An airport police authority needs a self-driving patrol robot for terminals, forecourts and covered walkways. Officers cannot watch every hall through the night. They want a moving lookout that films all round, aims a zoom camera and a thermal camera at a person, speaks through loudspeakers and can be stopped by anyone beside it. It carries no cargo.

The authority buys by open tender, so every bid is scored against the table below. Its own mechanics will service the robots, standing on their wheels, with hand tools. The robots share existing 48 V docks, whose two contacts sit 30 mm apart and 212 mm above the floor.

The maker is a sheet-metal and machine shop. It has no moulding plant, and its tumbling drum cannot take body panels.

| Need | Target or limit |
|---|---|
| Volume | 150 a year |
| Narrowest doorway | 900 mm clear |
| Length | 1,050 mm at most |
| Height, head in any position | 1,450 mm at most |
| Mass | 130 kg at most |
| Speed on the level | 1.5 m/s at least |
| Ramps, up and down | 10 degrees |
| Stop from full speed, level floor | within 1 m |
| Touching a person ahead | stops before any rigid part reaches them |
| Emergency stop | ISO 13850 |
| Duty | 8 h per charge at 220 W mean |
| Aimed cameras | 1,000 mm high at least; all round; 80 degrees up and down; 50 degrees/s in pan |
| Push at head height | 100 N from any side without falling over |
| Weather | outdoor use in rain |
| Price | EUR 45,000 each; all tooling under EUR 15,000 |

**Design reasoning**

**What the brief loads**

I budget 100 kg. The pieces as drawn add up to about 120 kg, so I use 120 kg (1,177 N) for every load case. I estimate the centre of mass at 145 mm behind the drive axle and 414 mm up. For sills and kerbs I take three times the static load.

**Staying upright while stopping**

1. *Two driven front wheels, two casters behind.* Four driven wheels would also climb the ramp, but they scrub when turning. At a 400 mm wheelbase the scrub moment is about 0.7 × 1,177 × 0.2 = 165 N m, or 281 N a side across the 586 mm track. The ramp asks only 114 N a side. Two more drives would also spend the price on scrubbing tyres. The casters' swivels stand 423 mm behind the axle, which keeps the length to 911 mm.

2. *Battery at the back, computer near the axle.* The brakes give 2 × 0.8 × 40 / 0.22 = 291 N at the floor. The robot starts to nod at 1,177 × 145 / 414 = 412 N. Swapping the 24 kg battery and the 7 kg computer would move the centre 40 mm forward and lower that limit to about 299 N, so every stop could lift the tail.

3. *Anti-tip wheels.* Peak motor torque or a shove can still pass the limit. Two rigid castors under the bumper, 230 mm ahead of the axle and 58 mm off the floor, catch the nod. At the foot of a 10 degree ramp they clear it by about 20 mm, so the drive tyres keep their grip.

**Drive units that carry the wheel**

4. *Motor and reducer.* The ramp with 2% rolling drag needs 1,177 × 0.194 × 0.22 / 2 = 25 N m a wheel. A 0.8 N m servo through 40:1 is rated at 30 N m at the wheel. At 3,000 rpm the 440 mm tyre runs at 1.73 m/s.

5. *The reducer carries no wheel load.* A C45 stub axle runs in two 6005 bearings 29 mm apart, in a turned aluminium housing. The wheel's centre lies 21 mm outside the outer bearing. At 1.2 kN the outer bearing sees 1.2 × 49.8 / 29 = 2.1 kN, well within its static rating of about 6 kN.

**Touching people**

6. *Bumper edge and limited speed.* An edge 552 mm wide would leave the tyres 62 mm outside it on each side. This one is 720 mm wide and, as its last 20 mm at each end don't sense, feels across 680 mm, past the tyres' 676 mm. It has 40 mm of stroke. From 0.3 m/s it would need about 125 mm on a 10 degree descent, because the slope speeds the robot up until the brakes bite. From 0.1 m/s it uses 5 mm there to switch, 7 mm in 50 ms of delay and 24 mm of braking. The drives' safely limited speed therefore holds 0.1 m/s unless the lidar and the front ultrasonic channels both report a free way. In reverse the limit always holds.

7. *Stop button on the fixed deck.* Its top is 620 mm up, inside the standard's band of 600 to 1,700 mm. The safety relay removes drive torque, sets the brakes and cuts power to the head's motors together. A hand release frees the wheels of a dead robot; its switches block driving until both brakes are back.

**A head that holds its aim**

8. *Mast.* A 158.75 mm tube with a 3.2 mm wall puts the tilt axis at 1,160 mm. A 300 N push there gives 186 N m at the cable holes near its foot, the weakest section, or 186,000 / 47,500 = 3.9 MPa. Even tripled at the holes' edges, that is far below the 100 MPa or so that 6061 bears beside a weld. The bore is sized for plugs and spare cable; strength would allow less.

9. *Worm drives for pan and tilt.* A planetary drive would need a brake on each axis to hold aim without power. A single-start worm with a lead angle of 4.1 degrees holds by friction. Two to one by belt and fifty to one by worm, at about 45% efficiency, turn 3 N m at the head into 3 / (100 × 0.45) = 0.07 N m at a stepper that holds 0.26 N m. The bronze wheel is hobbed straight, without a throat, which saves cost but needs running in.

10. *Slip clutch.* People will grab the pods. A disc spring presses two greased faces with 1,530 N at 20 mm mean radius, so at 0.1 friction the wheel slips near 6 N m. That is 245 N on the teeth.

11. *Endless pan.* A slip ring below the hollow spindle carries power and data. Tilt works over 90 degrees each way, with a pin and groove stopping it at 93.

**Skin, frame and the tooling limit**

12. *Folded sheet shell.* A mould for a hood 604 mm wide and some 810 mm long would spend more than the tooling allowance. The shell is laser-cut and folded 1.9 mm 5052 aluminium on a welded frame of 31.75 mm S235 tube. Large panels are brushed after cutting, since the drum cannot take them.

13. *Two castings and one extrusion.* From solid, the T-shaped head housing would start as a 13 kg block. It and the camera ring are sand-cast A356, needing only patterns and core boxes. Both pod bodies come from one 6063 extrusion, which needs its own die.

14. *Rain.* The deck closes on foam tape, the seam is stiffened by a rib on each side, drive, pan and tilt shafts run behind lip seals, and the two inlet fans draw through washable filters.

**Making**

- Frame tube: sawn, drilled, welded, powder-coated. Members without other holes get a 4 mm vent.
- Sheet: laser, brake, stitch-welded seams. Bends and open corners are laid out so each panel folds from one blank.
- Hubs, axles, spindles and pod flanges: turned. Mating seats share a set-up where possible.
- Worm blocks and bezels: milled; 300 of each a year justify no casting tool.
- Bought: servos, reducers, wheels, casters, bearings, seals, battery, computer, cameras, lidar, safety relay and switch edge.

**Cables**

Lidar, camera ring and head each part at an M16 plug. Two trunks run down the mast with spare length, so head and camera ring can be lifted and unplugged; the lidar's slack lies in its post. Boards, fuses and network units lie on the ledge under the deck lid.

**Assembly and service**

1. Weld and coat the frame; fit bumper, drive units, release switches, computer tray and mast collar.
2. Weld and coat the shell, fit its lamps and its front and side sensors, lower it over the frame and add the rear sensors.
3. Fit tail pan, casters, hubs and wheels.
4. With the robot standing, pass the computer through the battery bay, raise the power tray from below and close the belly.
5. Fit boards, battery and deck.
6. Fit mast, camera ring, lidar and the bench-built head.

Service reverses steps 4 to 6 without lifting the robot. Wheels, casters and drive units need a jack; whether the authority accepts that is still to be asked.

**Check against the brief**

- Volume: processes suit 150 a year.
- Doorway: met. The bumper measures 720 mm; casters swung outward reach 778 mm at most.
- Length: met as drawn, 911 mm; the rear edge has 139 mm left.
- Height: met. It stands 1,232 mm; a sunshade's rear edge swings to about 1,291 mm.
- Mass: not shown. The drawn estimate of 120 kg, above my 100 kg budget, leaves 10 kg for its own error and all the parts still to come; to be added up before release and weighed with them.
- Speed: met, 1.73 m/s.
- Ramp: torque met, 25 of 30 N m going up; going down, the brakes' 291 N exceed the slope's pull of 204 N. Wet grip isn't shown: the drive tyres need a friction of 228 / 641 = 0.36 climbing and 204 / 453 = 0.45 backing down, so the buyer must name the ramps' surfaces.
- Stopping: met by calculation, 0.62 m braking plus 0.09 m delay. Down a 10 degree ramp it needs about 2.4 m. With 0.1 s to notice, that is more than the front ultrasonic sensors' range of 2.5 m, so descents need a lower top speed.
- Contact: missed, because the sensors that lift the speed limit are not safety rated, and there is no rear edge. A safety-rated laser scanner must decide when the limit lifts; its place and field have to be worked out. A second switch edge must guard the tail without blocking the dock; how it can reach past the casters, which stand up to 26 mm behind the deck, and still leave the contacts free has to be worked out too. Both add cost. The front edge's bar and rail are rigid across all 720 mm, so a leg that meets only the last 20 mm at either end is not felt; an edge that senses to its very ends has to be found. The edge also rides 149 mm up, so a toe can pass beneath it to a tyre before the leg is felt; a lower edge or a toe guard must be designed. At the limit of 0.1 m/s the front edge needs 5 + 5 + 2 = 12 mm of its 40 mm on the level and 5 + 7 + 24 = 36 mm on a 10 degree descent, to be tested on the ramp because brakes a tenth weaker, or 6 kg more mass, would overrun the stroke; stronger brakes or a longer stroke must give it room. Docking and passing people are slow at that speed.
- Emergency stop: height met; circuits to be assessed. From the right the only button lies 422 mm in, past the mast, so that side needs a second one unless a trial shows it within reach.
- Duty: met. A 40 Ah pack would give 48 × 40 / 220 = 8.7 h only when new and fully drained, and would fall short once it had faded by more than about 8%. The 50 Ah pack gives 48 × 50 × 0.8 / 220 = 8.7 h with a fifth of it lost. It is ordered in a case of 200 × 380 × 180 mm to suit the bay: fifteen cells of 160 Wh, at about 300 Wh a litre, fill 8 of its 13.7 litres.
- Dock: spacing and height met, 30 mm apart at 212 mm. The contacts lie 51 mm in from the deck's rear edge, so the docks' reach is to be tested.
- Cameras: height and range met, at 1,160 mm with endless pan and 90 degrees of tilt each way; four ring cameras of 110 degrees film all round. Pan is set for 60 degrees/s, but full torque lasts only to about 48; to be tested at 50, once the torque needed there is worked out.
- Push: met. The weakest direction, forward, nods at 147 N on the level. Facing down the ramp it nods at 72 N, but once it rests on the anti-tip wheels they hold it to 220 / 1.14 = 193 N; whether its swing onto them could carry it over is to be tested.
- Rain: to be tested.
- Price and tooling: not costed; both must be before the bid. Folded panels, two drives, the unthroated wheel and the few patterns serve them.
- Wear: the worm wheels would wear if run long at rated torque. An eccentric takes up the backlash, but their life on patrol is still to be calculated; if it is short, they must be throated.

The scanner, the rear edge, protection for toes, stronger brakes or a longer stroke, and a front edge that senses to its ends are not yet in the model that follows. They hold up its release, because people could be hurt without them.

design.py (build123d, millimetres) builds the pieces and their assembly, and ends with product, the parts list, where each made piece names the folder of its shop programs. Its other words: bodies: what moves as one, the first standing still; joins: how the copies of a body hold; joints: a tree, each at 0 in the pose drawn; stops: copies that meet at the end of a range; couples: gears, screws, belts and cables; followers: pushed along until they touch; rolls: how it runs on the floor; cables: drawn only; order: each copy with the way it comes from, and how far; show: about six seconds of the product at work; along: threaded on before the wire is fixed; yearly: how many are made in a year; spec: the ratings, loads, sizes and flows of such a product; drives: what moves each axis; tools: tool points with their payload. Part 1 of 6:

FILE: design.py
"""Police patrol robot: two driven wheels, two casters, a lidar, a camera ring and a pan and tilt head.

x points forward, y to the left, z up; the origin lies on the floor under the drive axle.
"""

import math

from build123d import *


X, Y, Z = Vector(1, 0, 0), Vector(0, 1, 0), Vector(0, 0, 1)
SIDES = (1, -1)  # left, right
ABOVE = (Align.CENTER, Align.CENTER, Align.MIN)
BELOW = (Align.CENTER, Align.CENTER, Align.MAX)

# Fasteners
PITCH = {1.6: 0.35, 2: 0.4, 3: 0.5, 4: 0.7, 5: 0.8, 6: 1, 8: 1.25, 10: 1.5}
CORE = {2: 1.6, 3: 2.5, 4: 3.3, 5: 4.2, 6: 5, 8: 6.8, 10: 8.5}
CLEAR = {1.6: 1.8, 2: 2.4, 3: 3.4, 4: 4.5, 5: 5.5, 6: 6.6, 8: 9, 10: 11}
CLINCH = {3: (4.2, 6.3, 1.5), 4: (5.4, 7.9, 2), 6: (8.7, 11, 4)}  # shank, body, height
RIVET_NUT_HOLE, RIVET_NUT_HEAD = 9, 1.5
PANEL_HOLE = 7.5  # an M6 screw that goes into the welded frame
STANDOFF_D, STANDOFF_L = 4.2, 10
LOCK_WASHER = 2  # screws without one, or a locking nut, go in with medium thread lock
PRESS = 0.02  # a hole for a pressed pin is reamed so much under

# DIN 6885: key seats (width, length, depth) and keyways (width, reach from the axis)
HUB_KEY, HUB_KEYWAY = (8, 28, 4), (8, 15.8)
SHAFT_KEY, POD_KEY, SHAFT_KEYWAY = (4, 14, 2.5), (4, 10, 2.5), (4, 14.3)  # a small size, as these shafts are hollow
REDUCER_KEYWAY = (5, 9.3)

# Sheet and plate
THIN, SKIN, STIFF, TRAY, PLATE, THICK, HEAVY = 1.21, 1.9, 2.28, 3.04, 6.35, 7.94, 9.53
BEND_R, SEAM_GAP = 2, 0.5
EDGE_BREAK = 0.3  # panels that the tumbler can't take are brushed after cutting

# Wheels
TYRE_D, TYRE_W, TRACK = 440, 90, 586
AXLE_Z = TYRE_D / 2
RIM_D, RIM_LIP, RIM_W = 254, 278, 70  # 10 inch rim
SPOKES, SPOKE_ANGLE = 8, 24
WHEEL_PCD, WHEEL_PILOT = 96, 56
CASTER_X, CASTER_H, CASTER_D, CASTER_W, TRAIL = -423, 264, 220, 65, 65
CASTER_TOP, CASTER_BOLTS = (100, 115, 5), (76, 97)
ANTI_TIP_X, ANTI_TIP_Y, ANTI_TIP_H, ANTI_TIP_D, ANTI_TIP_W = 230, 115, 70, 50, 25  # they clear the foot of a ramp and a low step
ANTI_TIP_TOP, ANTI_TIP_BOLTS, ANTI_TIP_HUB = (77, 67, 2.5), (61.5, 51.5), 29

# Shell
NOSE_X, NOSE_HALF, NOSE_LOW, NOSE_HIGH = 240, 240, 220, 384
CHIN_X, BELLY_Z = 165, 125
CREASE_X, HOOD_Z, FENDER_HALF, SKIRT = 98, 508, 302, 31
FENDER_X, NOTCH_X = 168, 205
SLOPE = math.atan2(HOOD_Z - NOSE_HIGH, NOSE_X - CREASE_X)
CHIN = math.atan2(NOSE_LOW - BELLY_Z, NOSE_X - CHIN_X)
WELL_X, BOX_X, BOX_HALF, REAR_X = -228, -286, 275, -508
FLOOR_Z, RAMP_LOW_X, RAMP_HIGH_X = CASTER_H - SKIN, -213, -326  # behind the wheels the sides run on down to close the belly
ARCH_R = 142
DECK_Z, DECK_EDGE_Z, DECK_HALF = 581, 566, 205
DECK_NOSE_X, DECK_NOSE_HALF, DECK_CORNER_X, DECK_LEAN = 58, 85, -31, 14
DECK_SEAM_X, DECK_SIDE_X, DECK_REAR_X = -142, -528, -572
FOAM, FOAM_GAP, BULKHEAD_HALF = 3, 2, FENDER_HALF - 4.5
DECK_FOAM, DECK_FOAM_GAP = 5, 3  # thicker tape, as the deck's side walls land over the fenders' bends
DECK_FOOT_Z, DECK_SCREW_H = HOOD_Z + DECK_FOAM_GAP, 18
BRACKET_W, SEAM_TAPE_W, SEAT_T, SEAT_GAP = 14, 9, 2, 1.7
SEAM_FOAM, SEAM_FOAM_GAP, SEAM_RIB_H, SEAM_RIB_GAP = 4, 2.4, 30, 2
BULKHEAD_X, BULKHEAD_TIP_X = DECK_SEAM_X - 8.5, DECK_SEAM_X + SEAM_TAPE_W / 2  # the web stands close behind the tape, so that its flange gives little
BAY_X, BAY = -332, (260, 400)  # the opening that battery and computer pass
HATCH_X, HATCH_Z, HATCH, LOCK_X, LOCK_Z = -394, 426, (148, 76), -436, 434
KNUCKLE_D, HINGE_L, LEAF_W, LEAF_T, HATCH_TAPE_W, HATCH_SWING = 4, 70, 10, 0.9, 6, 142
LOCK_D, LOCK_FLATS, LOCK_L, LOCK_PLUG, CAM_L, CAM_W, CAM_T, CAM_GRIP = 19, 16, 16, 13, 35, 16, 2, 12.2
VENT_X, VENT_Z, VENT = -170, 415, (92, 66)
KEEL_HALF, KEEL_X, KEEL_Z = 45, -450, 168
CONTACT_Z, CONTACT_PITCH, CONTACT_BLOCK, CONTACT_T, CONTACT_SEAT = 212, 30, (80, 56, 10), 4.76, 2
SLEEVE_D, SLEEVE_HOLE, LUG_REACH = 8, 8.2, 10
LAMP_Y, LAMP_Z, LAMP_D, LAMP_THREAD, LAMP_FLATS = 172, 284, 58, 48, 46
SONAR_Y, SONAR_PLATE, PLATE_PITCH, EYES_DOWN, BLANKS_UP, SONAR_CASE = 110, (60, 56, 2), (52, 46), 8, 14, (44, 36)
SIDE_SONAR_X, SIDE_SONAR_Z, SONAR_SCREWS, SONAR_EYES = -345, 350, (48, 24), 24
REAR_SONAR_Y, REAR_SONAR_Z = 150, 335
GRILLE, GRILLE_DOWN, SPEAKER_Y, SPEAKER_PITCH = (284, 74), 47, 92, 53
GRILLE_SLOTS, GRILLE_PITCH, GRILLE_R, GRILLE_RIM, CHIN_VENT = 6, 46, 22, 4, (100, 54)
FAN_Y, FAN_PITCH, FIN_FAN_Y, FIN_FAN_Z = 70, 71.5, 76, 422
FILTER_SIDE, FILTER_BASE, FILTER_SEAT, FILTER_MAT, FILTER_WALL, FILTER_BARB = 83, 4, 1.5, 5, 1.2, 0.5
PAN_LAP, LAP_SCREW_UP, LAP_SCREW_Y = 28, 17, (-150, 0, 150)
STOP_X, STOP_Y = -110, 120  # on the fixed part of the deck, 620 above the floor to ISO 13850
HATCH_WAY, HATCH_WAY_X, WELL_DEPTH, CONTROL_PITCH = (122, 62), 6, 32, 40  # the recess of isolator, brake release and reset
SOCKET_D, SOCKET_HOLE, SOCKET_BACK, SOCKET_L, PLUG_END = 16, 16.3, 16, 20, 56  # M16 circular connectors, IEC 61076-2-106
BUTTON_HOLE = 22.3  # IEC 60947-5-1
BUMPER_X, BUMPER_W, BUMPER_H, BUMPER_LIP, BUMPER_T, ARM, ARM_Y = 252, 720, 50.8, 15, 2.66, 25.4, 165  # the edge senses across both tyres
BUMPER_WEB_L, BUMPER_WEB_Y = 56, ARM_Y - 6
# From 0.1 m/s down a 10 degree ramp the edge switches after 5, the robot runs 7 until the brakes bite and 24 under them: 36 of the edge's stroke of 40
EDGE_W, EDGE_H, EDGE_RAIL, EDGE_RAIL_FLOOR = 25, 45, 13, 8
EDGE_SCREWS, EDGE_LEAD, EDGE_LEAD_UP, KEY_HOLE = (-320, -100, 100, 320), 9, 7.5, 12

# Deck fittings
ANTENNA_X, ANTENNA_Y, ANTENNA_TOP, ANTENNA_HOLE = -320, 148, 1135, 16.3
STROBE_X, STROBE_Y, STROBE, STROBE_PITCH = -480, 116, (96, 166), 120
GNSS_X, GNSS, GNSS_PITCH = -362, (80, 108, 36), 70
WHIP_X, WHIP_Y = -424, 20
BEACON_X, BEACON_Y = -28, 114

# Frame of square tube
TUBE, TUBE_WALL, TUBE_R, WELD_VENT = 31.75, 1.6, 3, 4
RAIL_Y = 214
FRONT_X, POST_X, MID_X, TAIL_X = 144, 76, -180, -486
LOW_Z = BELLY_Z + SKIN + RIVET_NUT_HEAD + TUBE / 2
MID_Z = CASTER_H + THICK + TUBE / 2
TOP_Z = HOOD_Z - SKIN - RIVET_NUT_HEAD - TUBE / 2
INNER_Y, OUTER_Y = RAIL_Y - TUBE / 2, RAIL_Y + TUBE / 2
ARM_SEAT_Z, TRAY_Z, TRAY_SIZE, TRAY_PITCH = LOW_Z + TUBE / 2 + RIVET_NUT_HEAD, 132, (218, 390), 160
BELLY_SCREW_X, SHELL_SCREW_X, FLOOR_SCREW = (-140, 110), -80, (70, 30)
TAB_X, TAB_Y, TAB_Z, BUFFER_H = (43, -147), 185, 238, 20
COMPUTER, COMPUTER_SCREWS = (207, 340, 180), (190, 300)
BATTERY, BATTERY_Z, PAD, STRAP_Y, STRAP_PITCH = (200, 380, 180), 274, 3, 110, 236
STRAP_INSIDE, LINER, LINER_GAP, BATTERY_LIP, END_STOP = BATTERY[0] + 2, 6, 4, 16, 5
POWER_BOARD, CONTROL_BOARD, BOARD_T, BOARD_EDGE, BOARD_HOLE = (150, 70), (160, 100), 1.6, 5, 3.2

# Drive unit: z runs outward from the axle plate's outer face
HOUSING_PILOT, HOUSING_PCD, REDUCER_PCD, REDUCER_PILOT = 90, 108, 70, 50
HOUSING_IN, HOUSING_FLANGE, HOUSING_OUT = -6, 10, 53
AXLE_BEARING, AXLE_BEARING_Z = (25, 47, 12), (1, 30)  # 6005
HUB_Z, HUB_FACE, HUB_PILOT_END, HUB_END, HUB_KEY_Z, HUB_WASHER = 54, 73, 78, 85, 69, 4
AXLE_SOCKET, AXLE_RELIEF, AXLE_RUN_OUT, BEARING_SPACER, REDUCER_COUNTERBORE = (14, 30), 5, (19, 2.5), (46.8, 41), 10
REDUCER_L, MOTOR_L, BRAKE_L, ENCODER_L, MOTOR_SIDE, WHEEL_RATIO = 80, 64, 32, 24, 60, 40
YOKE_X, BRAKE_LEVER, LEVER_FLATS, BRAKE_LIFT, RELEASE_DRUM, RELEASE_TURN = 33, 80, 8, 8, 14, 90
LIMIT_SWITCH, LIMIT_PITCH, LIMIT_HOLES, LIMIT_ADJUST = (30, 16, 50), 20, 30, 4  # holes to EN 50047
PLUNGER_X, PLUNGER_D, PLUNGER_L, PLUNGER_GAP, PLUNGER_STROKE = 48, 7, 10, 1, 6

# Mast and lidar
MAST_X, MAST_D, MAST_WALL = -52, 158.75, 3.175
MAST_SPIGOT, RING_SPIGOT, RING_SOCKET = 151.6, 153, (153.2, 22)
MAST_BASE_Z, MAST_FLANGE_D, MAST_PCD = TOP_Z - TUBE / 2, 210, 185
COLLAR_Z, SEAL_Z, MAST_Z, RING_Z, MAST_FOOT, JOINT_PCD = 617, 627, 633, 850, 6, 122
LEAD_HOLE, LEAD_HOLE_Z, RING_SOCKET_Y, RING_WAY_Y, HEAD_SOCKET_Y, HEAD_WAY = 25, 540, 15, -16, -40, (-42, -22)
RING_D, RING_BORE, WINDOW_Z, WINDOW_D, WINDOW_T, WINDOW_SEAT, LEDGE_Z = 168, 154, 908, 28, 2, 80, 862
RING_SCREW_Z, CARRIER_PCD, CAMERA_R, WINDOW_HOLE, MICROPHONE_HOLE = 839, 138, 42, 20, 4.1
HEAD_Z, HEAD_SQUARE, HEAD_CORNER, HEAD_BOLTS = 1000, 170, 12, 140
RING_DOWELS, BASE_DOWEL_ANGLE, MAST_DOWEL, DOWEL_PLAY = (112, 148), 135, 6, 0.1
LIDAR_X, LIDAR_Z, LIDAR_D, LIDAR_H, LIDAR_WINDOW, LIDAR_SHIELD = 162, 682, 103, 98, (16, 59), 80
POST_D, POST_SEAT, POST_SCREWS, LIDAR_DOWELS, LIDAR_HOLE, GROMMET_HOLE = 88.9, 8.5, 84, 56, 6.8, 12
LIDAR_PLATE, SEAT_PCD, SEAT_BORE = (106, 4.76), 97, 20
PEDESTAL_X, PEDESTAL_HALF = 226, 62

# Head
BASE_D, BASE_PCD, PAN_FACE = 150, 141, 33
SKIRT_Z, SKIRT_D, TILT_Z, BARREL_D, BARREL_HALF = 1045, 160, 1160, 144, 71
TURNTABLE_Z, TURNTABLE_T, SPINDLE_PCD, SPINDLE_PILOT = 1084, 9, 62, 36
SKIRT_LIP, SKIRT_ROOM, BARREL_BORE, CAP_RELIEF = (BASE_D + 2, 8), 138, 131, BARREL_D + 2
PAN_BEARING, TILT_BEARING, WORM_BEARING = (40, 62, 12), (25, 42, 9), (6, 19, 6)  # 6908, 6905, F626
WORM_FLANGE = (22, 1.5)
CAP_SEAT, CAP_IN, CAP_OUT, CAP_SCREWS = 135, 14, 8, (-12, 90, 192)
SHAFT_D, SHAFT_BAR, SHAFT_BORE, SPINDLE_BORE, TILT_HALF = 25, 28.575, 13, 16, 92
SHAFT_PCD, POD_SEAT, DRIVER_HOLE = 19, 3, 6
TILT_STOP, STOP_R, STOP_PIN, STOP_GROOVE = 93, 26, 4, (4.76, 4.5)
POD_Y, POD_D, POD_W, POD_REAR, POD_FRONT, POD_BACK, BEZEL = 134, 104, 90, -107, 75, 6, 10
POD_PORTS, POD_SCREWS, POD_FLANGE = (66, 52), (40, 28), 9
FACE_D, FACE_W, FACE_DEEP, PANE_D, APERTURE = 95, 80, 2, 52, 42
SHADE_GAP, SHADE_Z, SHADE_SCREWS = 4, 9, (-8, -78)
POD_PATCH = (40, 28, 5.5)
SLED_Z, SLED_SCREWS, SLED_HOLD, RIB_T, RIB_PITCH = -28, (-10, 25), (-40, 62), 2, 10
WIPER_Y, WIPER_Z, WIPER_L, WIPER_PARK = 15, -35, 58, 158
WIPER_LIFT, WIPER_BITE, WIPER_SWING = 4, 0.3, 80
WIPER_T, WIPER_HUB, WIPER_BORE, WIPER_PILOT, WIPER_COUNTERBORE = 4.76, 10, 3, 4.1, 3.3
POD_CHAMFER, POD_FLAT, POD_PILOT, PANE_SEAT = 1.5, 6, 34, 4 - SKIN  # the 4 mm glass ends flush with its face, for the wiper

# Worm drive of pan and tilt: z is the driven axis, and the unit hangs from z = 0
MODULE, WHEEL_TEETH, WORM_D, WORM_L, BACKLASH = 1, 50, 14, 24, 0.1
LEAD = math.pi * MODULE
LEAD_ANGLE = math.degrees(math.atan(MODULE / WORM_D))
WORM_Y, WORM_Z = (MODULE * WHEEL_TEETH + WORM_D) / 2, -17
GEAR_FACE, GEAR_BORE, GEAR_SPACER, GEAR_CIRCLIP, CIRCLIP_GROOVE = 10, 33, (30, 25.1), 1.2, (23.9, 1.3)
# Slip clutch: 1530 N on two greased faces of mean radius 20 let the wheel slip at 6 N m, which is 245 N on its teeth
CLUTCH_D, CLUTCH_FLANGE, CLUTCH_DISC, VANE_BORE, VANE_H = 46, 2.5, (50.5, 4.3), 40, 5.5
CLUTCH_SPRING, CLUTCH_SPRING_FREE, SPRING_FITTED = (50, 25.4, 1.25), 2.85, 1.7  # DIN 2093 C
EAR_IN, EAR_OUT, BLOCK_BASE, BLOCK_H = 18, 26, 5, 31
WORM_NECK, WORM_SPAN, WORM_FLAT = 10, EAR_OUT + WORM_FLANGE[1], 39.5
WORM_END, WORM_THREAD = WORM_SPAN + 4, (6, 0.75)  # a nut at each end takes the thrust and sets the end play
HOME_GAP, BELT_TAKE_UP = 0.6, 2
BLOCK_SCREWS, ECCENTRIC_SCREW, PLATE_SCREWS, HOME_SWITCH = ((40, 6), (-36, 42)), (-39, 8), ((48, -11.5), (48, -24.5)), (-2, -27.5)
BLOCK_DOWEL, DOWEL_HOLE, SWING_HOLE, SEAT_LEAD_IN = (41, 16), 3.03, 5, 0.3
ECCENTRIC_D, ECCENTRIC_THROW, ECCENTRIC_HEAD = 7, 0.5, 2  # it swings the block about its dowel, and the worm 0.25 each way
BELT_PITCH, SMALL_TEETH, LARGE_TEETH, BELT_CENTRES, BELT_X = 2, 16, 32, 39.67, 36  # GT2 belt of 64 teeth
STEPPER_SIDE, STEPPER_L, STEPPER_PITCH, STEPPER_PILOT = 42.3, 34, 31, 22  # NEMA 17
STEPPER_Y = 37
STEPPER_Z = WORM_Z - math.sqrt(BELT_CENTRES**2 - (STEPPER_Y - WORM_Y) ** 2)
SLIP_RING_PITCH = 34


# ---------------------------------------------------------------- ways of drawing


def at(point, out=Z, across=None):
    """A place at point whose z points along out, and whose x along across."""
    return Location(Plane(Vector(point), x_dir=across, z_dir=out))


def grid(dx, dy, z=0):
    """The four corners of a rectangle."""
    return [Pos(a * dx / 2, b * dy / 2, z) for a in SIDES for b in SIDES]


def pair(dx, dy=0, z=0):
    """Two places, opposite each other."""
    return [Pos(s * dx / 2, s * dy / 2, z) for s in SIDES]


def circle(d, count, z=0, start=0):
    """Places on a pitch circle."""
    return [Rot(0, 0, start + 360 * k / count) * Pos(d / 2, 0, z) for k in range(count)]


def radial(d, angles, z):
    """Places on a cylinder that look outward."""
    return [Rot(0, 0, a) * at((d / 2, 0, z), X, Y) for a in angles]


def within(outers, *inners):
    """Each inner place in each outer one."""
    return [outer * inner for outer in outers for inner in inners]


def drill(places, d, depth):
    """Holes that go down from each place."""
    with Locations(*places):
        Cylinder(d / 2, depth, align=BELOW, mode=Mode.SUBTRACT)


def drill_blind(places, d, depth):
    """Holes that end in the drill's point."""
    drill(places, d, depth)
    with Locations(*within(places, Pos(0, 0, -depth))):
        Cone(0, d / 2, 0.3 * d, align=BELOW, mode=Mode.SUBTRACT)


def tap_blind(places, d, depth):
    """Blind threads, drilled two pitches deeper."""
    drill_blind(places, CORE[d], depth + 2 * PITCH[d])
    drill(places, d, depth)


def countersink(places, d, depth):
    """Holes for ISO 10642 screws."""
    drill(places, CLEAR[d], depth)
    with Locations(*places):
        Cone(0, 1.12 * d, 1.12 * d, align=BELOW, mode=Mode.SUBTRACT)


def disc(d, low, high, places=(Pos(),), mode=Mode.ADD):
    """A cylinder between two heights."""
    with Locations(*within(places, Pos(0, 0, low))):
        Cylinder(d / 2, high - low, align=ABOVE, mode=mode)


def block(length, width, low, high, places=(Pos(),), r=0, mode=Mode.ADD):
    """A block between two heights, with upright corners of radius r."""
    with BuildSketch(mode=Mode.PRIVATE) as plan:
        RectangleRounded(length, width, r) if r else Rectangle(length, width)
    extrude([(p * Pos(0, 0, low) * plan.sketch).face() for p in places], amount=high - low, mode=mode)


def prism(points, low, high, plane=Plane.XY, r=0, mode=Mode.ADD):
    """An outline in a plane, extruded between two heights."""
    with BuildSketch(plane.offset(low), mode=Mode.PRIVATE) as plan:
        Polygon(*points, align=None)
        if r:
            fillet(plan.vertices(), r)
    extrude(plan.sketch, amount=high - low, dir=plane.z_dir, mode=mode)


def hexagon(flats, low, high, mode=Mode.ADD):
    corners = [p.position for p in circle(flats / math.cos(math.pi / 6), 6)]
    prism([(p.X, p.Y) for p in corners], low, high, mode=mode)


def flatted(d, flats, low, high, places=(Pos(),), mode=Mode.ADD):
    """A cylinder with two flats that face y."""
    with BuildSketch(mode=Mode.PRIVATE) as plan:
        Circle(d / 2)
        Rectangle(2 * d, flats, mode=Mode.INTERSECT)
    extrude([(p * Pos(0, 0, low) * plan.sketch).face() for p in places], amount=high - low, mode=mode)


def turned(profile, mode=Mode.ADD):
    """A body revolved about z from its (diameter, z) corners."""
    with BuildSketch(Plane.XZ, mode=Mode.PRIVATE) as half:
        Polygon(*[(d / 2, z) for d, z in profile], align=None)
    revolve(half.sketch, Axis.Z, mode=mode)


def chamfered_bore(d, low, high, lead_in=0.5):
    """The corners of a bore with a lead-in at each end."""
    return [(d + 2 * lead_in, low), (d, low + lead_in), (d, high - lead_in), (d + 2 * lead_in, high)]


def circlip_groove(d, low):
    """The corners of a DIN 471 groove in a 25 mm shaft's profile."""
    floor, width = CIRCLIP_GROOVE
    return [(d, low), (floor, low), (floor, low + width), (d, low + width)]


def keyway(size, low, high):
    """A DIN 6885 keyway on the +x side of a bore."""
    block(size[1], size[0], low, high, [Pos(size[1] / 2, 0)], mode=Mode.SUBTRACT)


def keyseat(d, z, size):
    """A DIN 6885 key seat on the +x side of a shaft."""
    width, length, depth = size
    with BuildSketch(Plane(at((d / 2, 0, z), X, Z)), mode=Mode.PRIVATE) as seat:
        SlotOverall(length, width)
    extrude(seat.sketch, amount=-depth, mode=Mode.SUBTRACT)


def folded(panels, t=SKIN, r=BEND_R, relief=0):
    """Sheet metal from the corners of its outer faces. The first panel runs anticlockwise seen from outside. Each further
    one is bent from the first that it shares an edge with; other shared edges are open corners. relief shortens the bends."""
    panels = [[Vector(p) for p in panel] for panel in panels]
    edges = lambda panel: list(zip(panel, panel[1:] + panel[:1]))
    same = lambda e, f: (e[0] - f[0]).length + (e[1] - f[1]).length < 1e-3
    normal = lambda panel: sum((a.cross(b) for a, b in edges(panel)), Vector()).normalized()
    setback, bends = {}, []
    for i, panel in enumerate(panels):
        if any(same(e, f) for e in edges(panel) for other in panels[:i] for f in edges(other)):
            panel.reverse()
        shared = [(j, m, k) for j in range(i) for m, f in enumerate(edges(panels[j])) for k, e in enumerate(edges(panel)) if same(e, f[::-1])]
        for j, m, k in shared:
            a, b = edges(panels[j])[m]
            angle = normal(panels[j]).get_signed_angle(normal(panel), b - a)
            half, radius = math.tan(math.radians(angle) / 2), r + t if angle > 0 else -r
            setback[i, k] = setback[j, m] = t * half + SEAM_GAP / 2
            if (j, m, k) == shared[0]:
                setback[i, k] = setback[j, m] = radius * half
                bends.append((i, j, m, k, angle, radius))
    flats, solids = [], []
    for i, panel in enumerate(panels):
        n, lines = normal(panel), []
        for k, (a, b) in enumerate(edges(panel)):
            way = (b - a).normalized()
            lines.append((a + n.cross(way) * setback.get((i, k), 0), way))
        flats.append([p + u * ((q - p).cross(v).dot(n) / u.cross(v).dot(n)) for (p, u), (q, v) in zip(lines[-1:] + lines, lines)])
        solids.append(Solid.extrude(Face(Wire.make_polygon(flats[-1])), -n * t))
    for i, j, m, k, angle, radius in bends:
        (a, b), (c, d), n = edges(flats[j])[m], edges(flats[i])[k], normal(panels[j])
        way = (b - a).normalized()
        a, b = a + way * (relief + max(0, (d - a).dot(way))), b - way * (relief + max(0, (b - c).dot(way)))
        section = Face(Wire.make_polygon([a, b, b - n * t, a - n * t]))
        solids.append(Solid.revolve(section, abs(angle), Axis(a - n * radius, way * angle)))
    add(solids[0].fuse(*solids[1:], tol=1e-4))


def break_edges(sheet, t=SKIN):
    """Chamfers on both sides of a sheet's outline, slots and windows. Round holes lie under what goes through them."""
    cuts = [f for f in sheet.faces() if f.area > 10 * t and sum(abs(e.length - t) < 0.01 for e in f.edges()) > 1]
    chamfer([e for f in cuts for e in f.edges() if e.length > 10], EDGE_BREAK)


def both_sides(half):
    """An outline from its left half."""
    return [*half, *[(x, -y, z) for x, y, z in reversed(half)]]


def left_and_right(panel):
    return [[(x, s * y, z) for x, y, z in panel] for s in SIDES]


def slope_z(x):
    return HOOD_Z - (x - CREASE_X) * math.tan(SLOPE)


def ramp_z(x):
    return BELLY_Z + (FLOOR_Z - BELLY_Z) * (x - RAMP_LOW_X) / (RAMP_HIGH_X - RAMP_LOW_X)


def deck_nose(y, z):
    """A point on the leaning, V-shaped front of the deck."""
    sweep = (DECK_NOSE_X - DECK_CORNER_X) * max(0, y - DECK_NOSE_HALF) / (FENDER_HALF - DECK_NOSE_HALF)
    return DECK_NOSE_X - sweep - (z - HOOD_Z) * math.tan(math.radians(DECK_LEAN)), y, z


# ---------------------------------------------------------------- places that several pieces share

HERE, FLIP = [Pos()], Rot(180, 0, 0)
BEHIND_SKIN = Pos(0, 0, -SKIN) * FLIP
DRIVES = [at((0, s * (OUTER_Y + PLATE), AXLE_Z), Y * s, X * -s) for s in SIDES]
WHEELS = [at((0, s * TRACK / 2, AXLE_Z), Y * s, X * -s) for s in SIDES]
CASTERS = [Pos(CASTER_X, s * RAIL_Y, CASTER_H) for s in SIDES]
CASTER_AXLE = at((-TRAIL, 0, CASTER_D / 2 - CASTER_H), Y, X)
BUMPER_LOW = ARM_SEAT_Z + ARM - BUMPER_H
ANTI_TIPS = [Pos(ANTI_TIP_X, s * ANTI_TIP_Y, BUMPER_LOW - THICK) for s in SIDES]
ANTI_TIP_AXLE = at((0, 0, ANTI_TIP_D / 2 - ANTI_TIP_H), Y, X)
CHIN_FACE = at((NOSE_X, 0, NOSE_LOW), (math.sin(CHIN), 0, -math.cos(CHIN)), Y) * Pos(0, -GRILLE_DOWN)
SPEAKERS = within([CHIN_FACE], *pair(2 * SPEAKER_Y))
RAMP_FACE = at(((RAMP_LOW_X + RAMP_HIGH_X) / 2, 0, (BELLY_Z + FLOOR_Z) / 2), (BELLY_Z - FLOOR_Z, 0, RAMP_HIGH_X - RAMP_LOW_X), Y)
RAMP_FANS = within([RAMP_FACE], *pair(2 * FAN_Y))  # they blow in through their filters, so that air leaves by the vents and by every gap
RAMP_FOOT = at((RAMP_LOW_X, 0, BELLY_Z), Plane(RAMP_FACE).z_dir, -Y)  # y runs up the ramp
LAP_SCREWS = [RAMP_FOOT * Pos(y, LAP_SCREW_UP, SKIN) for y in LAP_SCREW_Y]
FIN_FAN = at((POST_X + TUBE / 2 + SKIN, FIN_FAN_Y, FIN_FAN_Z), X, Y)  # it blows along the computer's fins towards the side vent
FANS = [*RAMP_FANS, FIN_FAN]
HEADLAMPS = [at((NOSE_X, s * LAMP_Y, LAMP_Z), X, Y) for s in SIDES]
FRONT_SONARS = [at((NOSE_X, s * SONAR_Y, LAMP_Z), X, Y) for s in SIDES]
SIDE_SONARS = [at((SIDE_SONAR_X, s * BOX_HALF, SIDE_SONAR_Z), Y * s, Z) for s in SIDES]
REAR_SONARS = [at((REAR_X, s * REAR_SONAR_Y, REAR_SONAR_Z), -X, Y) for s in SIDES]
HATCH_FACE = at((HATCH_X, BOX_HALF, HATCH_Z), Y, -X)
DOOR = HATCH_FACE * Pos(0, 0, FOAM_GAP)
DOOR_HINGE = DOOR * at((KNUCKLE_D / 2 - HATCH[0] / 2, 0, -SKIN), -Y, X)
LOCK = Pos(HATCH_X - LOCK_X, LOCK_Z - HATCH_Z)
WELL = HATCH_FACE * Pos(HATCH_WAY_X, 0, -WELL_DEPTH)
ISOLATOR, RELEASE, RESET = (WELL * Pos(k * CONTROL_PITCH, 0) for k in (-1, 0, 1))
VENT_FACE = at((VENT_X, NOSE_HALF, VENT_Z), Y, -X)
STOP_FACE = Pos(STOP_X, STOP_Y, DECK_Z)
KEEL_FACE = at((REAR_X, 0, CONTACT_Z), -X, Y)
DECK_WALLS = [at((DECK_SEAM_X + step, s * FENDER_HALF, HOOD_Z), Z, Y * s) for step in (13, -13) for s in SIDES] + [at((DECK_REAR_X, s * 150, HOOD_Z), Z, -X) for s in SIDES]
NOSE_WALLS = [Pos(DECK_NOSE_X, s * 64, HOOD_Z) for s in SIDES]
SEAM_POSTS = [at((DECK_SEAM_X, s * BULKHEAD_HALF, HOOD_Z), Z, Y * s) for s in SIDES]
WALL_SCREW = at((0, 0, DECK_SCREW_H), X, Y)
DECK_SCREWS = within(NOSE_WALLS, Rot(0, -DECK_LEAN, 0) * WALL_SCREW) + within(DECK_WALLS, WALL_SCREW)
SHELL_SCREWS = [Pos(x, s * y, HOOD_Z) for x, y in ((SHELL_SCREW_X, RAIL_Y), (MID_X, ARM_Y), (TAIL_X, ARM_Y)) for s in SIDES]
BELLY_SCREWS = [Pos(x, s * RAIL_Y, BELLY_Z) * FLIP for x in BELLY_SCREW_X for s in SIDES]
FLOOR_SCREWS = [Pos(CASTER_X + a * FLOOR_SCREW[0], s * (RAIL_Y + FLOOR_SCREW[1]), FLOOR_Z) * FLIP for a in SIDES for s in SIDES]
ANTENNAS = [Pos(ANTENNA_X, s * ANTENNA_Y, DECK_Z) for s in SIDES]
STROBES = [Pos(STROBE_X, s * STROBE_Y, DECK_Z) for s in SIDES]
WHIPS = [Pos(WHIP_X, s * WHIP_Y, DECK_Z) for s in SIDES]
GNSS_SEAT, BEACON = Pos(GNSS_X, 0, DECK_Z), Pos(BEACON_X, BEACON_Y, DECK_Z)
PEDESTAL, LIDAR = Pos(LIDAR_X, 0, HOOD_Z), Pos(LIDAR_X, 0, LIDAR_Z)
MAST, HEAD, TILT = Pos(MAST_X, 0, 0), Pos(MAST_X, 0, HEAD_Z), Pos(MAST_X, 0, TILT_Z)
CAMERA_ANGLES, LAMP_ANGLES = (45, 135, 225, 315), (0, 90, 180, 270)
BARREL_ENDS = [at((0, s * BARREL_HALF, 0), Y * s, X * -s) for s in SIDES]
CAPS = within([TILT], *BARREL_ENDS)
PODS = [TILT * Pos(0, s * POD_Y, 0) for s in SIDES]  # thermal, zoom
POD_FLANGES = [TILT * at((0, s * (POD_Y - POD_W / 2), 0), Y * s, -X) for s in SIDES]
BEZELS = within(PODS, at((POD_FRONT, 0, 0), X, Y))
POD_BACKS = within(PODS, at((POD_REAR, 0, 0), -X, -Y))
WIPER = Pos(WIPER_Y, WIPER_Z)
WIPER_STOP = WIPER * Rot(0, 0, WIPER_PARK) * Pos(20, 4.5)  # the arm parks here and the encoder counts from it
WORM_UNITS = [HEAD * Pos(0, 0, PAN_FACE), CAPS[0] * Pos(0, 0, -CAP_IN)]  # pan, tilt


def beside(x, y, z):
    """A place in the worm unit that looks along the worm."""
    return at((x, y, z), X, Y)


# ---------------------------------------------------------------- shell


def sonar_holes(places):
    drill(within(places, *pair(SONAR_EYES)), 19, SKIN)
    drill(within(places, *grid(*SONAR_SCREWS)), CLEAR[3], SKIN)


def make_hood(brushed=True):
    """Chin, front, slope and fenders in one sheet, which runs on as the ledge under the deck."""
    crease, tip = (CREASE_X, FENDER_HALF, HOOD_Z), (FENDER_X, FENDER_HALF, slope_z(FENDER_X))
    brow, lip, tail = (NOSE_X, NOSE_HALF, NOSE_HIGH), (NOSE_X, NOSE_HALF, NOSE_LOW), (DECK_SIDE_X, FENDER_HALF, HOOD_Z)
    mitre = (CREASE_X - SKIRT * math.tan(SLOPE / 2), FENDER_HALF, HOOD_Z - SKIRT)
    with BuildPart() as hood:
        folded([
            both_sides([crease, tail, (DECK_REAR_X, DECK_HALF, HOOD_Z)]),
            both_sides([crease, tip, (NOTCH_X, NOSE_HALF, slope_z(NOTCH_X)), brow]),
            both_sides([brow, lip]),
            both_sides([lip, (CHIN_X, NOSE_HALF, BELLY_Z)]),
            *left_and_right([crease, tail, (DECK_SIDE_X + 48, FENDER_HALF, HOOD_Z - SKIRT), mitre]),
            *left_and_right([crease, tip, (tip[0] - SKIRT * math.sin(SLOPE), FENDER_HALF, tip[2] - SKIRT * math.cos(SLOPE)), mitre]),
        ])
        block(*BAY, -SKIN, 0, [Pos(BAY_X, 0, HOOD_Z)], r=10, mode=Mode.SUBTRACT)
        block(188, 260, -SKIN, 0, [Pos(MAST_X - 11, 0, HOOD_Z)], r=50, mode=Mode.SUBTRACT)  # mast and beacon lead
        drill(SHELL_SCREWS, PANEL_HOLE, SKIN)
        drill(BOARD_POSTS, STANDOFF_D, SKIN)
        drill(SIGNAL_SCREWS, CLINCH[3][0], SKIN)
        drill([at((LIDAR_X, 0, slope_z(LIDAR_X)), (math.sin(SLOPE), 0, math.cos(SLOPE)))], 50, SKIN)  # lidar lead
        flatted(LAMP_THREAD + 0.5, LAMP_FLATS + 0.5, -SKIN, 0, HEADLAMPS, Mode.SUBTRACT)
        block(SONAR_CASE[0] + 1, SONAR_CASE[1] + 1, -SKIN, 0, FRONT_SONARS, r=5, mode=Mode.SUBTRACT)
        drill(within(FRONT_SONARS, *grid(*PLATE_PITCH)), CLINCH[3][0], SKIN)
        drill(SPEAKERS, 58, SKIN)
        drill(within(SPEAKERS, *grid(SPEAKER_PITCH, SPEAKER_PITCH)), CLEAR[3], SKIN)
        block(*CHIN_VENT, -SKIN, 0, [CHIN_FACE], r=6, mode=Mode.SUBTRACT)  # air outlet
        block(ARM + 5, 140, -SKIN, 0, within([CHIN_FACE * Pos(0, -60)], *pair(2 * ARM_Y)), r=3, mode=Mode.SUBTRACT)  # bumper arms
        if brushed:
            break_edges(hood)
    return hood.part


def side_panel(s):
    """Nose side, wheel well and rear box; its upper and front edges butt against the hood."""
    top, front = HOOD_Z - SKIN, NOSE_X - SKIN
    nose = [
        (CREASE_X - SKIN * math.tan(SLOPE / 2) - 1, top),
        (front, NOSE_HIGH - SKIN * math.tan(math.pi / 4 - SLOPE / 2) - 0.6),
        (front, NOSE_LOW + SKIN * math.tan(math.pi / 4 - CHIN / 2) + 0.6),
        (CHIN_X - SKIN / math.sin(CHIN), BELLY_Z),
        (RAMP_LOW_X, BELLY_Z),
    ]
    well = [(WELL_X, s * NOSE_HALF, ramp_z(WELL_X)), (WELL_X, s * NOSE_HALF, top)]
    box = [(BOX_X, s * BOX_HALF, top), (BOX_X, s * BOX_HALF, ramp_z(BOX_X))]
    rear = [(RAMP_HIGH_X, FLOOR_Z), (REAR_X + SKIN, FLOOR_Z), (REAR_X + SKIN, top)]
    with BuildPart() as panel:
        folded([[*[(x, s * NOSE_HALF, z) for x, z in nose], *well][::s], well + box, box + [(x, s * BOX_HALF, z) for x, z in rear]])
        with BuildSketch(Plane(at((0, s * NOSE_HALF, AXLE_Z - ARCH_R), Y * s, Z))):
            SlotCenterToCenter(2 * ARCH_R, 2 * ARCH_R)
        extrude(amount=-SKIN, mode=Mode.SUBTRACT)
        sonar_holes([SIDE_SONARS[s < 0]])
    return panel.part


def make_left_side(brushed=True):
    with BuildPart() as panel:
        add(side_panel(1))
        block(HATCH[0] + 2, HATCH[1] + 2, -SKIN, 0, [HATCH_FACE], r=3, mode=Mode.SUBTRACT)
        with BuildSketch(Plane(VENT_FACE)):
            with GridLocations(0, VENT[1] / 7, 1, 8):
                SlotOverall(VENT[0], 6)
        extrude(amount=-SKIN, mode=Mode.SUBTRACT)
        if brushed:
            break_edges(panel)
    return panel.part


def make_right_side(brushed=True):
    with BuildPart() as panel:
        add(side_panel(-1))
        if brushed:
            break_edges(panel)
    return panel.part


def make_rear_panel(brushed=True):
    with BuildPart() as panel:
        block(SKIN, 2 * BOX_HALF, FLOOR_Z, HOOD_Z - SKIN, [Pos(REAR_X + SKIN / 2, 0)])
        sonar_holes(REAR_SONARS)
        if brushed:
            break_edges(panel)
    return panel.part


def make_belly_pan(brushed=True):
    """The service cover under the power tray. It drops between the tyres while the robot stands, and its rear lip laps the tail pan."""
    narrow = NOSE_HALF - SKIN - 1
    lip = (RAMP_FOOT * Pos(-narrow, PAN_LAP, SKIN)).position
    heel = (RAMP_LOW_X + SKIN / Plane(RAMP_FOOT).z_dir.X, narrow, BELLY_Z)
    root = [(CHIN_X, ARM_Y + s * (ARM / 2 + 1.5), BELLY_Z) for s in SIDES]
    rise = ARM_SEAT_Z - 4 - BELLY_Z
    with BuildPart() as pan:
        folded([
            both_sides([heel, (CHIN_X - 5, narrow, BELLY_Z), (CHIN_X - 5, *root[0][1:]), *root, (CHIN_X - 5, *root[1][1:])]),
            *left_and_right(root + [(x + rise / math.tan(CHIN), y, z + rise) for x, y, z in root[::-1]]),  # these shut the slots under the bumper arms
            both_sides([heel, tuple(lip)]),
        ])
        drill(BELLY_SCREWS, PANEL_HOLE, SKIN)
        drill(LAP_SCREWS, 5, SKIN)
        if brushed:
            break_edges(pan)
    return pan.part


def make_tail_pan(brushed=True):
    """Ramp and rear floor; it carries keel and fans, and stays on."""
    narrow, wide = NOSE_HALF - SKIN - 1, BOX_HALF - SKIN - 1
    knee = (RAMP_HIGH_X, wide, FLOOR_Z)
    with BuildPart() as pan:
        folded([
            both_sides([(REAR_X + SKIN + 1, wide, FLOOR_Z), knee]),
            both_sides([*[(x, y, ramp_z(x)) for x, y in ((RAMP_LOW_X - 4, narrow), (WELL_X - 2, narrow), (BOX_X - 2, wide))], knee]),
        ])
        drill(FLOOR_SCREWS, PANEL_HOLE, SKIN)
        drill(LAP_SCREWS, CLINCH[4][0], 2 * SKIN)
        block(CASTER_TOP[0] + 4, CASTER_TOP[1] + 24, -SKIN, 0, [caster * Pos(0, 10 * s) for caster, s in zip(CASTERS, SIDES)], r=8, mode=Mode.SUBTRACT)
        drill(within(RAMP_FANS, *pair(FAN_PITCH, FAN_PITCH)), CLEAR[4], SKIN)
        with BuildSketch(*[Plane(fan) for fan in RAMP_FANS]):
            with GridLocations(0, 8, 1, 7):
                SlotOverall(62, 5)  # air inlet
        extrude(amount=-SKIN, mode=Mode.SUBTRACT)
        block(34, 50, -SKIN, 0, [Pos(KEEL_X - 18, 0, CASTER_H)], r=5, mode=Mode.SUBTRACT)  # charge leads
        if brushed:
            break_edges(pan)
    return pan.part


def make_belly_gasket():
    with BuildPart() as tape:
        block(FRONT_X - MID_X + TUBE, 6, 0, 2)  # under each lower rail
    return tape.part


def arch(r, low, high, mode=Mode.ADD):
    with BuildSketch(Plane.XY.offset(low), mode=Mode.PRIVATE) as outline:
        SlotCenterPoint((0, -ARCH_R), (0, 0), 2 * r)
        with Locations((0, BELLY_Z + SKIN - AXLE_Z)):
            Rectangle(4 * r, 4 * r, align=(Align.CENTER, Align.MAX), mode=Mode.SUBTRACT)
    extrude(outline.sketch, amount=high - low, mode=mode)


def make_arch_seal():
    """It sits on the edge of the wheel arch and presses on the axle plate."""
    gap = NOSE_HALF - SKIN - OUTER_Y - PLATE
    with BuildPart() as seal:
        arch(ARCH_R + 4, -0.4, gap)
        arch(ARCH_R, gap, gap + SKIN)
        arch(ARCH_R + 4, gap + SKIN, gap + SKIN + 1.2)
        arch(ARCH_R - 1.5, -1, 8, Mode.SUBTRACT)
    return seal.part


def make_keel():
    """The box between the casters that carries the charge contacts."""
    top, heel, toe = (REAR_X, KEEL_HALF, FLOOR_Z), (REAR_X, KEEL_HALF, KEEL_Z), (KEEL_X, KEEL_HALF, KEEL_Z)
    with BuildPart() as keel:
        folded([both_sides([heel, top])[::-1], both_sides([heel, toe]), *left_and_right([top, heel, toe, (KEEL_X, KEEL_HALF, FLOOR_Z)])])
        block(48, 32, -SKIN, 0, [KEEL_FACE], r=5, mode=Mode.SUBTRACT)
        drill(within([KEEL_FACE], *pair(66)), CLINCH[4][0], SKIN)
    return keel.part


def make_keel_front():
    with BuildPart() as plate:
        block(SKIN, 2 * KEEL_HALF, KEEL_Z, FLOOR_Z, [Pos(KEEL_X + SKIN / 2, 0)])
    return plate.part


def make_contact_block():
    with BuildPart() as holder:
        block(*CONTACT_BLOCK[:2], 0, CONTACT_BLOCK[2], r=4)
        block(20.4, 44.4, CONTACT_BLOCK[2] - CONTACT_SEAT, CONTACT_BLOCK[2], pair(CONTACT_PITCH), r=3.5, mode=Mode.SUBTRACT)
        drill(pair(CONTACT_PITCH, z=CONTACT_BLOCK[2]), SLEEVE_HOLE, CONTACT_BLOCK[2])  # brass sleeves carry the current and the screws' load
        drill(pair(66, z=CONTACT_BLOCK[2]), CLEAR[4], CONTACT_BLOCK[2])
    return holder.part


def make_charge_contact():
    with BuildPart() as contact:
        block(20, 44, 0, CONTACT_T, r=3.5)
        countersink([Pos(0, 0, CONTACT_T)], 4, CONTACT_T)
    return contact.part


def make_charge_lug():
    with BuildPart() as lug:
        disc(9.5, 0, 1)
        block(LUG_REACH, 5, 0, 1, [Pos(LUG_REACH / 2, 0)])
        disc(5.6, 0, 10, [Pos(LUG_REACH, 0)])
        Hole(4.3 / 2)
    return lug.part


def make_lidar_pedestal():
    heel, corner = (CREASE_X + 2.5, PEDESTAL_HALF, HOOD_Z), (PEDESTAL_X, PEDESTAL_HALF, HOOD_Z)
    toe = (PEDESTAL_X, PEDESTAL_HALF, slope_z(PEDESTAL_X - SKIN))
    with BuildPart() as pedestal:
        folded([both_sides([corner, heel]), both_sides([corner, toe]), *left_and_right([heel, corner, toe])])
        drill([PEDESTAL], SOCKET_HOLE, SKIN)
        drill(within([PEDESTAL], *grid(POST_SCREWS, POST_SCREWS)), CLINCH[4][0], SKIN)
    return pedestal.part


def make_deck_front(brushed=True):
    seam = DECK_SEAM_X + 0.6
    ridge, edge, foot = (seam, DECK_HALF, DECK_Z), (seam, FENDER_HALF, DECK_EDGE_Z), (seam, FENDER_HALF, DECK_FOOT_Z)
    nose, shoulder, corner = deck_nose(DECK_NOSE_HALF, DECK_Z), deck_nose(DECK_HALF, DECK_Z), deck_nose(FENDER_HALF, DECK_EDGE_Z)
    nose_foot, corner_foot = [deck_nose(y, DECK_FOOT_Z + 0.25) for y in (DECK_NOSE_HALF, FENDER_HALF)]  # a leaning wall's inner edge stands lower
    with BuildPart() as deck:
        folded([
            both_sides([nose, shoulder, ridge]),
            *left_and_right([ridge, shoulder, corner, edge]),
            *left_and_right([edge, corner, corner_foot, foot]),
            *left_and_right([nose, shoulder, corner, corner_foot, nose_foot]),
            both_sides([nose, nose_foot]),
        ], relief=0.8)
        drill([Pos(MAST_X, 0, DECK_Z)], MAST_D + 2, SKIN)
        drill([BEACON, STOP_FACE], BUTTON_HOLE, SKIN)
        drill(DECK_SCREWS[:4], 5, SKIN)
        if brushed:
            break_edges(deck)
    return deck.part


def make_deck_lid(brushed=True):
    seam = DECK_SEAM_X - 0.6
    ridge, edge, foot = (seam, DECK_HALF, DECK_Z), (seam, FENDER_HALF, DECK_EDGE_Z), (seam, FENDER_HALF, DECK_FOOT_Z)
    tail, tail_foot = (DECK_REAR_X, DECK_HALF, DECK_Z), (DECK_REAR_X, DECK_HALF, DECK_FOOT_Z)
    corner, corner_foot = (DECK_SIDE_X, FENDER_HALF, DECK_EDGE_Z), (DECK_SIDE_X, FENDER_HALF, DECK_FOOT_Z)
    with BuildPart() as lid:
        folded([
            both_sides([ridge, tail]),
            *left_and_right([ridge, tail, corner, edge]),
            *left_and_right([edge, corner, corner_foot, foot]),
            *left_and_right([tail, corner, corner_foot, tail_foot]),
            both_sides([tail, tail_foot]),
        ])
        drill(DECK_SCREWS[4:], 5, SKIN)
        drill(ANTENNAS, ANTENNA_HOLE, SKIN)
        drill(WHIPS, 6.6, SKIN)  # SMA bulkhead
        drill([*STROBES, GNSS_SEAT], 14, SKIN)
        drill(within(STROBES, *pair(0, STROBE_PITCH)) + within([GNSS_SEAT], *pair(0, GNSS_PITCH)), CLEAR[4], SKIN)
        if brushed:
            break_edges(lid)
    return lid.part


def fitting_pad(length, width, r, pitch):
    """Rubber that seals the lid's holes under a fitting."""
    with BuildPart() as pad:
        block(length, width, 0, SEAT_T, r=r)
        Hole(14 / 2)
        drill(pair(0, pitch, SEAT_T), CLEAR[4], SEAT_T)
    return pad.part


def make_strobe_pad():
    return fitting_pad(STROBE[0] + 4, STROBE[1] + 4, 18, STROBE_PITCH)


def make_radome_pad():
    return fitting_pad(GNSS[0] - 4, GNSS[1] - 4, 12, GNSS_PITCH)


def under_seam(y):
    """Height of the face that carries the seam's gasket."""
    return DECK_Z - SKIN - SEAM_FOAM_GAP - (DECK_Z - DECK_EDGE_Z) * max(0, abs(y) - DECK_HALF) / (FENDER_HALF - DECK_HALF)


def make_deck_bulkhead():
    """It stands on the ledge and carries both free edges at the deck's seam."""
    rear, front, foot, step = BULKHEAD_X, BULKHEAD_TIP_X, BULKHEAD_HALF - 24, HOOD_Z + 32
    ridge, edge, ridge_tip, edge_tip = [(x, y, under_seam(y)) for x in (rear, front) for y in (DECK_HALF, BULKHEAD_HALF)]
    with BuildPart() as bulkhead:
        web = both_sides([ridge, edge, (rear, BULKHEAD_HALF, step), (rear, foot, step), (rear, foot, HOOD_Z)])
        folded([web, both_sides([ridge, ridge_tip]), *left_and_right([ridge, edge, edge_tip, ridge_tip])])
        block(160, 30, -SKIN, 0, [at((rear, s * 105, step), -X, Y) for s in SIDES], r=12, mode=Mode.SUBTRACT)
    return bulkhead.part


def make_seam_post():
    """It carries the seam's gasket down a side wall."""
    heel = (0, SEAM_TAPE_W / 2, 0)
    with BuildPart() as post:
        folded([both_sides([(-20, SEAM_TAPE_W / 2, 0), heel]), both_sides([heel, (0, SEAM_TAPE_W / 2, under_seam(BULKHEAD_HALF) - SKIN - HOOD_Z)])])
    return post.part

def make_seam_rib():
    """It stands on edge under the deck, one on each side of the seam, and holds the sheet down on the gasket."""
    half = [*[(y, under_seam(y) + SEAM_FOAM_GAP) for y in (DECK_HALF, BULKHEAD_HALF)], (BULKHEAD_HALF, DECK_Z - SKIN - SEAM_RIB_H)]
    with BuildPart() as rib:
        prism(half + [(-y, z) for y, z in reversed(half)], 0, TRAY, Plane.YZ)
        fillet(rib.edges().filter_by(Axis.X).group_by(Axis.Z)[0], 5)
    return rib.part


def make_seam_gasket():
    foot, edge, ridge = HOOD_Z + DECK_FOAM, under_seam(BULKHEAD_HALF), under_seam(DECK_HALF)
    half = [(DECK_HALF, ridge), (BULKHEAD_HALF, edge), (BULKHEAD_HALF, foot), (BULKHEAD_HALF + SEAM_FOAM, foot), (BULKHEAD_HALF + SEAM_FOAM, edge), (BULKHEAD_HALF, edge + SEAM_FOAM), (DECK_HALF, ridge + SEAM_FOAM)]
    with BuildPart() as tape:
        prism(half + [(-y, z) for y, z in reversed(half)], DECK_SEAM_X - SEAM_TAPE_W / 2, DECK_SEAM_X + SEAM_TAPE_W / 2, Plane.YZ)
    return tape.part


def make_deck_gasket():
    foot = both_sides([deck_nose(DECK_NOSE_HALF, HOOD_Z), deck_nose(FENDER_HALF, HOOD_Z), (DECK_SIDE_X, FENDER_HALF, HOOD_Z), (DECK_REAR_X, DECK_HALF, HOOD_Z)])
    with BuildPart() as tape:
        with BuildSketch(Plane.XY.offset(HOOD_Z)):
            Polygon(*[point[:2] for point in foot], align=None)
            offset(amount=-6, kind=Kind.INTERSECTION, mode=Mode.SUBTRACT)
        extrude(amount=DECK_FOAM)
        block(30, BRACKET_W + 0.4, 0, DECK_FOAM, within(NOSE_WALLS + DECK_WALLS, Pos(-SKIN - 15, 0)) + within(SEAM_POSTS, Pos(-15, 0)), mode=Mode.SUBTRACT)  # trimmed round the brackets
    return tape.part


def make_mast_sealant():
    with BuildPart() as bead:
        turned([(MAST_D, -SKIN), (MAST_D + 2, -SKIN), (MAST_D + 2, 0), (MAST_D + 6, 0), (MAST_D, 3)])
    return bead.part


def make_edge_trim():
    """It keeps the harness off the cut edge of the bay."""
    with BuildPart() as trim:
        block(BAY[0] + 10, BAY[1] + 10, -SKIN - 1.2, 1.2, r=15)
        block(BAY[0] + 12, BAY[1] + 12, -SKIN, 0, mode=Mode.SUBTRACT)
        block(*BAY, -SKIN, 0, r=10)
        block(BAY[0] - 3, BAY[1] - 3, -2 * SKIN, SKIN, r=8.5, mode=Mode.SUBTRACT)
    return trim.part


def make_antenna_bar():
    with BuildPart() as bar:
        block(60, 2 * ANTENNA_Y + 80, -TRAY, 0, r=10)  # spreads a push on a rod over the lid
        drill(pair(0, 2 * ANTENNA_Y), ANTENNA_HOLE, TRAY)
    return bar.part


def wall_bracket(lean):
    """An angle on the ledge; the deck's wall stands against it, with its outer foot at the origin."""
    wall, half = Rot(0, -lean, 0), BRACKET_W / 2
    heel, top = -SKIN / math.cos(math.radians(lean)), (wall * Pos(-SKIN, 0, 28)).position
    with BuildPart() as bracket:
        folded([both_sides([(heel - 20, half, 0), (heel, half, 0)]), both_sides([(heel, half, 0), (top.X, half, top.Z)])])
        drill([wall * WALL_SCREW], CLINCH[4][0], 2 * SKIN)
    return bracket.part


def make_deck_bracket():
    return wall_bracket(0)


def make_nose_bracket():
    return wall_bracket(DECK_LEAN)


def make_hatch():
    knuckle = KNUCKLE_D + 0.3
    with BuildPart() as hatch:
        block(HATCH[0] - knuckle, HATCH[1], -SKIN, 0, [Pos(knuckle / 2, 0)], r=2)
        flatted(LOCK_D + 0.2, LOCK_FLATS + 0.2, -SKIN, 0, [LOCK], Mode.SUBTRACT)
    return hatch.part


def make_hatch_frame():
    with BuildPart() as frame:
        block(HATCH[0] + 20, HATCH[1] + 8, -SKIN, 0, r=3)
        block(*HATCH_WAY, -SKIN, 0, [Pos(HATCH_WAY_X, 0)], r=5, mode=Mode.SUBTRACT)
    return frame.part


def make_hatch_gasket():
    with BuildPart() as tape:
        block(*[side + 1 + 2 * HATCH_TAPE_W for side in HATCH_WAY], 0, FOAM, r=2)
        block(*[side + 1 for side in HATCH_WAY], 0, FOAM, mode=Mode.SUBTRACT)
    return tape.part


def hinge_leaf(back, knuckles):
    """A leaf of the hatch's hinge along z, whose far face lies back behind the pin."""
    step = HINGE_L / 5
    block(LEAF_W, LEAF_T, -HINGE_L / 2, HINGE_L / 2, [Pos(LEAF_W / 2, LEAF_T / 2 - back)])
    disc(KNUCKLE_D + 0.4, -step / 2 - 0.05, step / 2 + 0.05, [Pos(0, 0, k * step) for k in range(-2, 3) if k not in knuckles], Mode.SUBTRACT)
    disc(KNUCKLE_D - 0.1, 0.05 - step / 2, step / 2 - 0.05, [Pos(0, 0, k * step) for k in knuckles])


def make_frame_leaf():
    with BuildPart() as leaf:
        hinge_leaf(FOAM_GAP, (-2, 0, 2))
        disc(2, -HINGE_L / 2, HINGE_L / 2)
    return leaf.part


def make_door_leaf():
    with BuildPart() as leaf:
        hinge_leaf(LEAF_T, (-1, 1))
        Hole(2.1 / 2)
    return leaf.part


def make_lock_barrel():
    with BuildPart() as barrel:
        turned([(0, 0), (23, 0), (23, 1), (20, 2.5), (0, 2.5)])
        flatted(LOCK_D, LOCK_FLATS, -LOCK_L, 0)
        Hole(LOCK_PLUG / 2 + 0.05)
        drill([Pos(0, 0, 2.5)], LOCK_PLUG + 2.1, 2)
    return barrel.part


def make_lock_plug():
    with BuildPart() as plug:
        disc(LOCK_PLUG + 2, 0.55, 2.5)
        disc(LOCK_PLUG, -LOCK_L - 0.2, 1)
        block(7, 7, -LOCK_L - CAM_T, -LOCK_L)
        block(2, 7.5, -6, 2.5, mode=Mode.SUBTRACT)  # key slot
        drill([Pos(0, 0, -LOCK_L - CAM_T) * FLIP], 5, 9)
    return plug.part
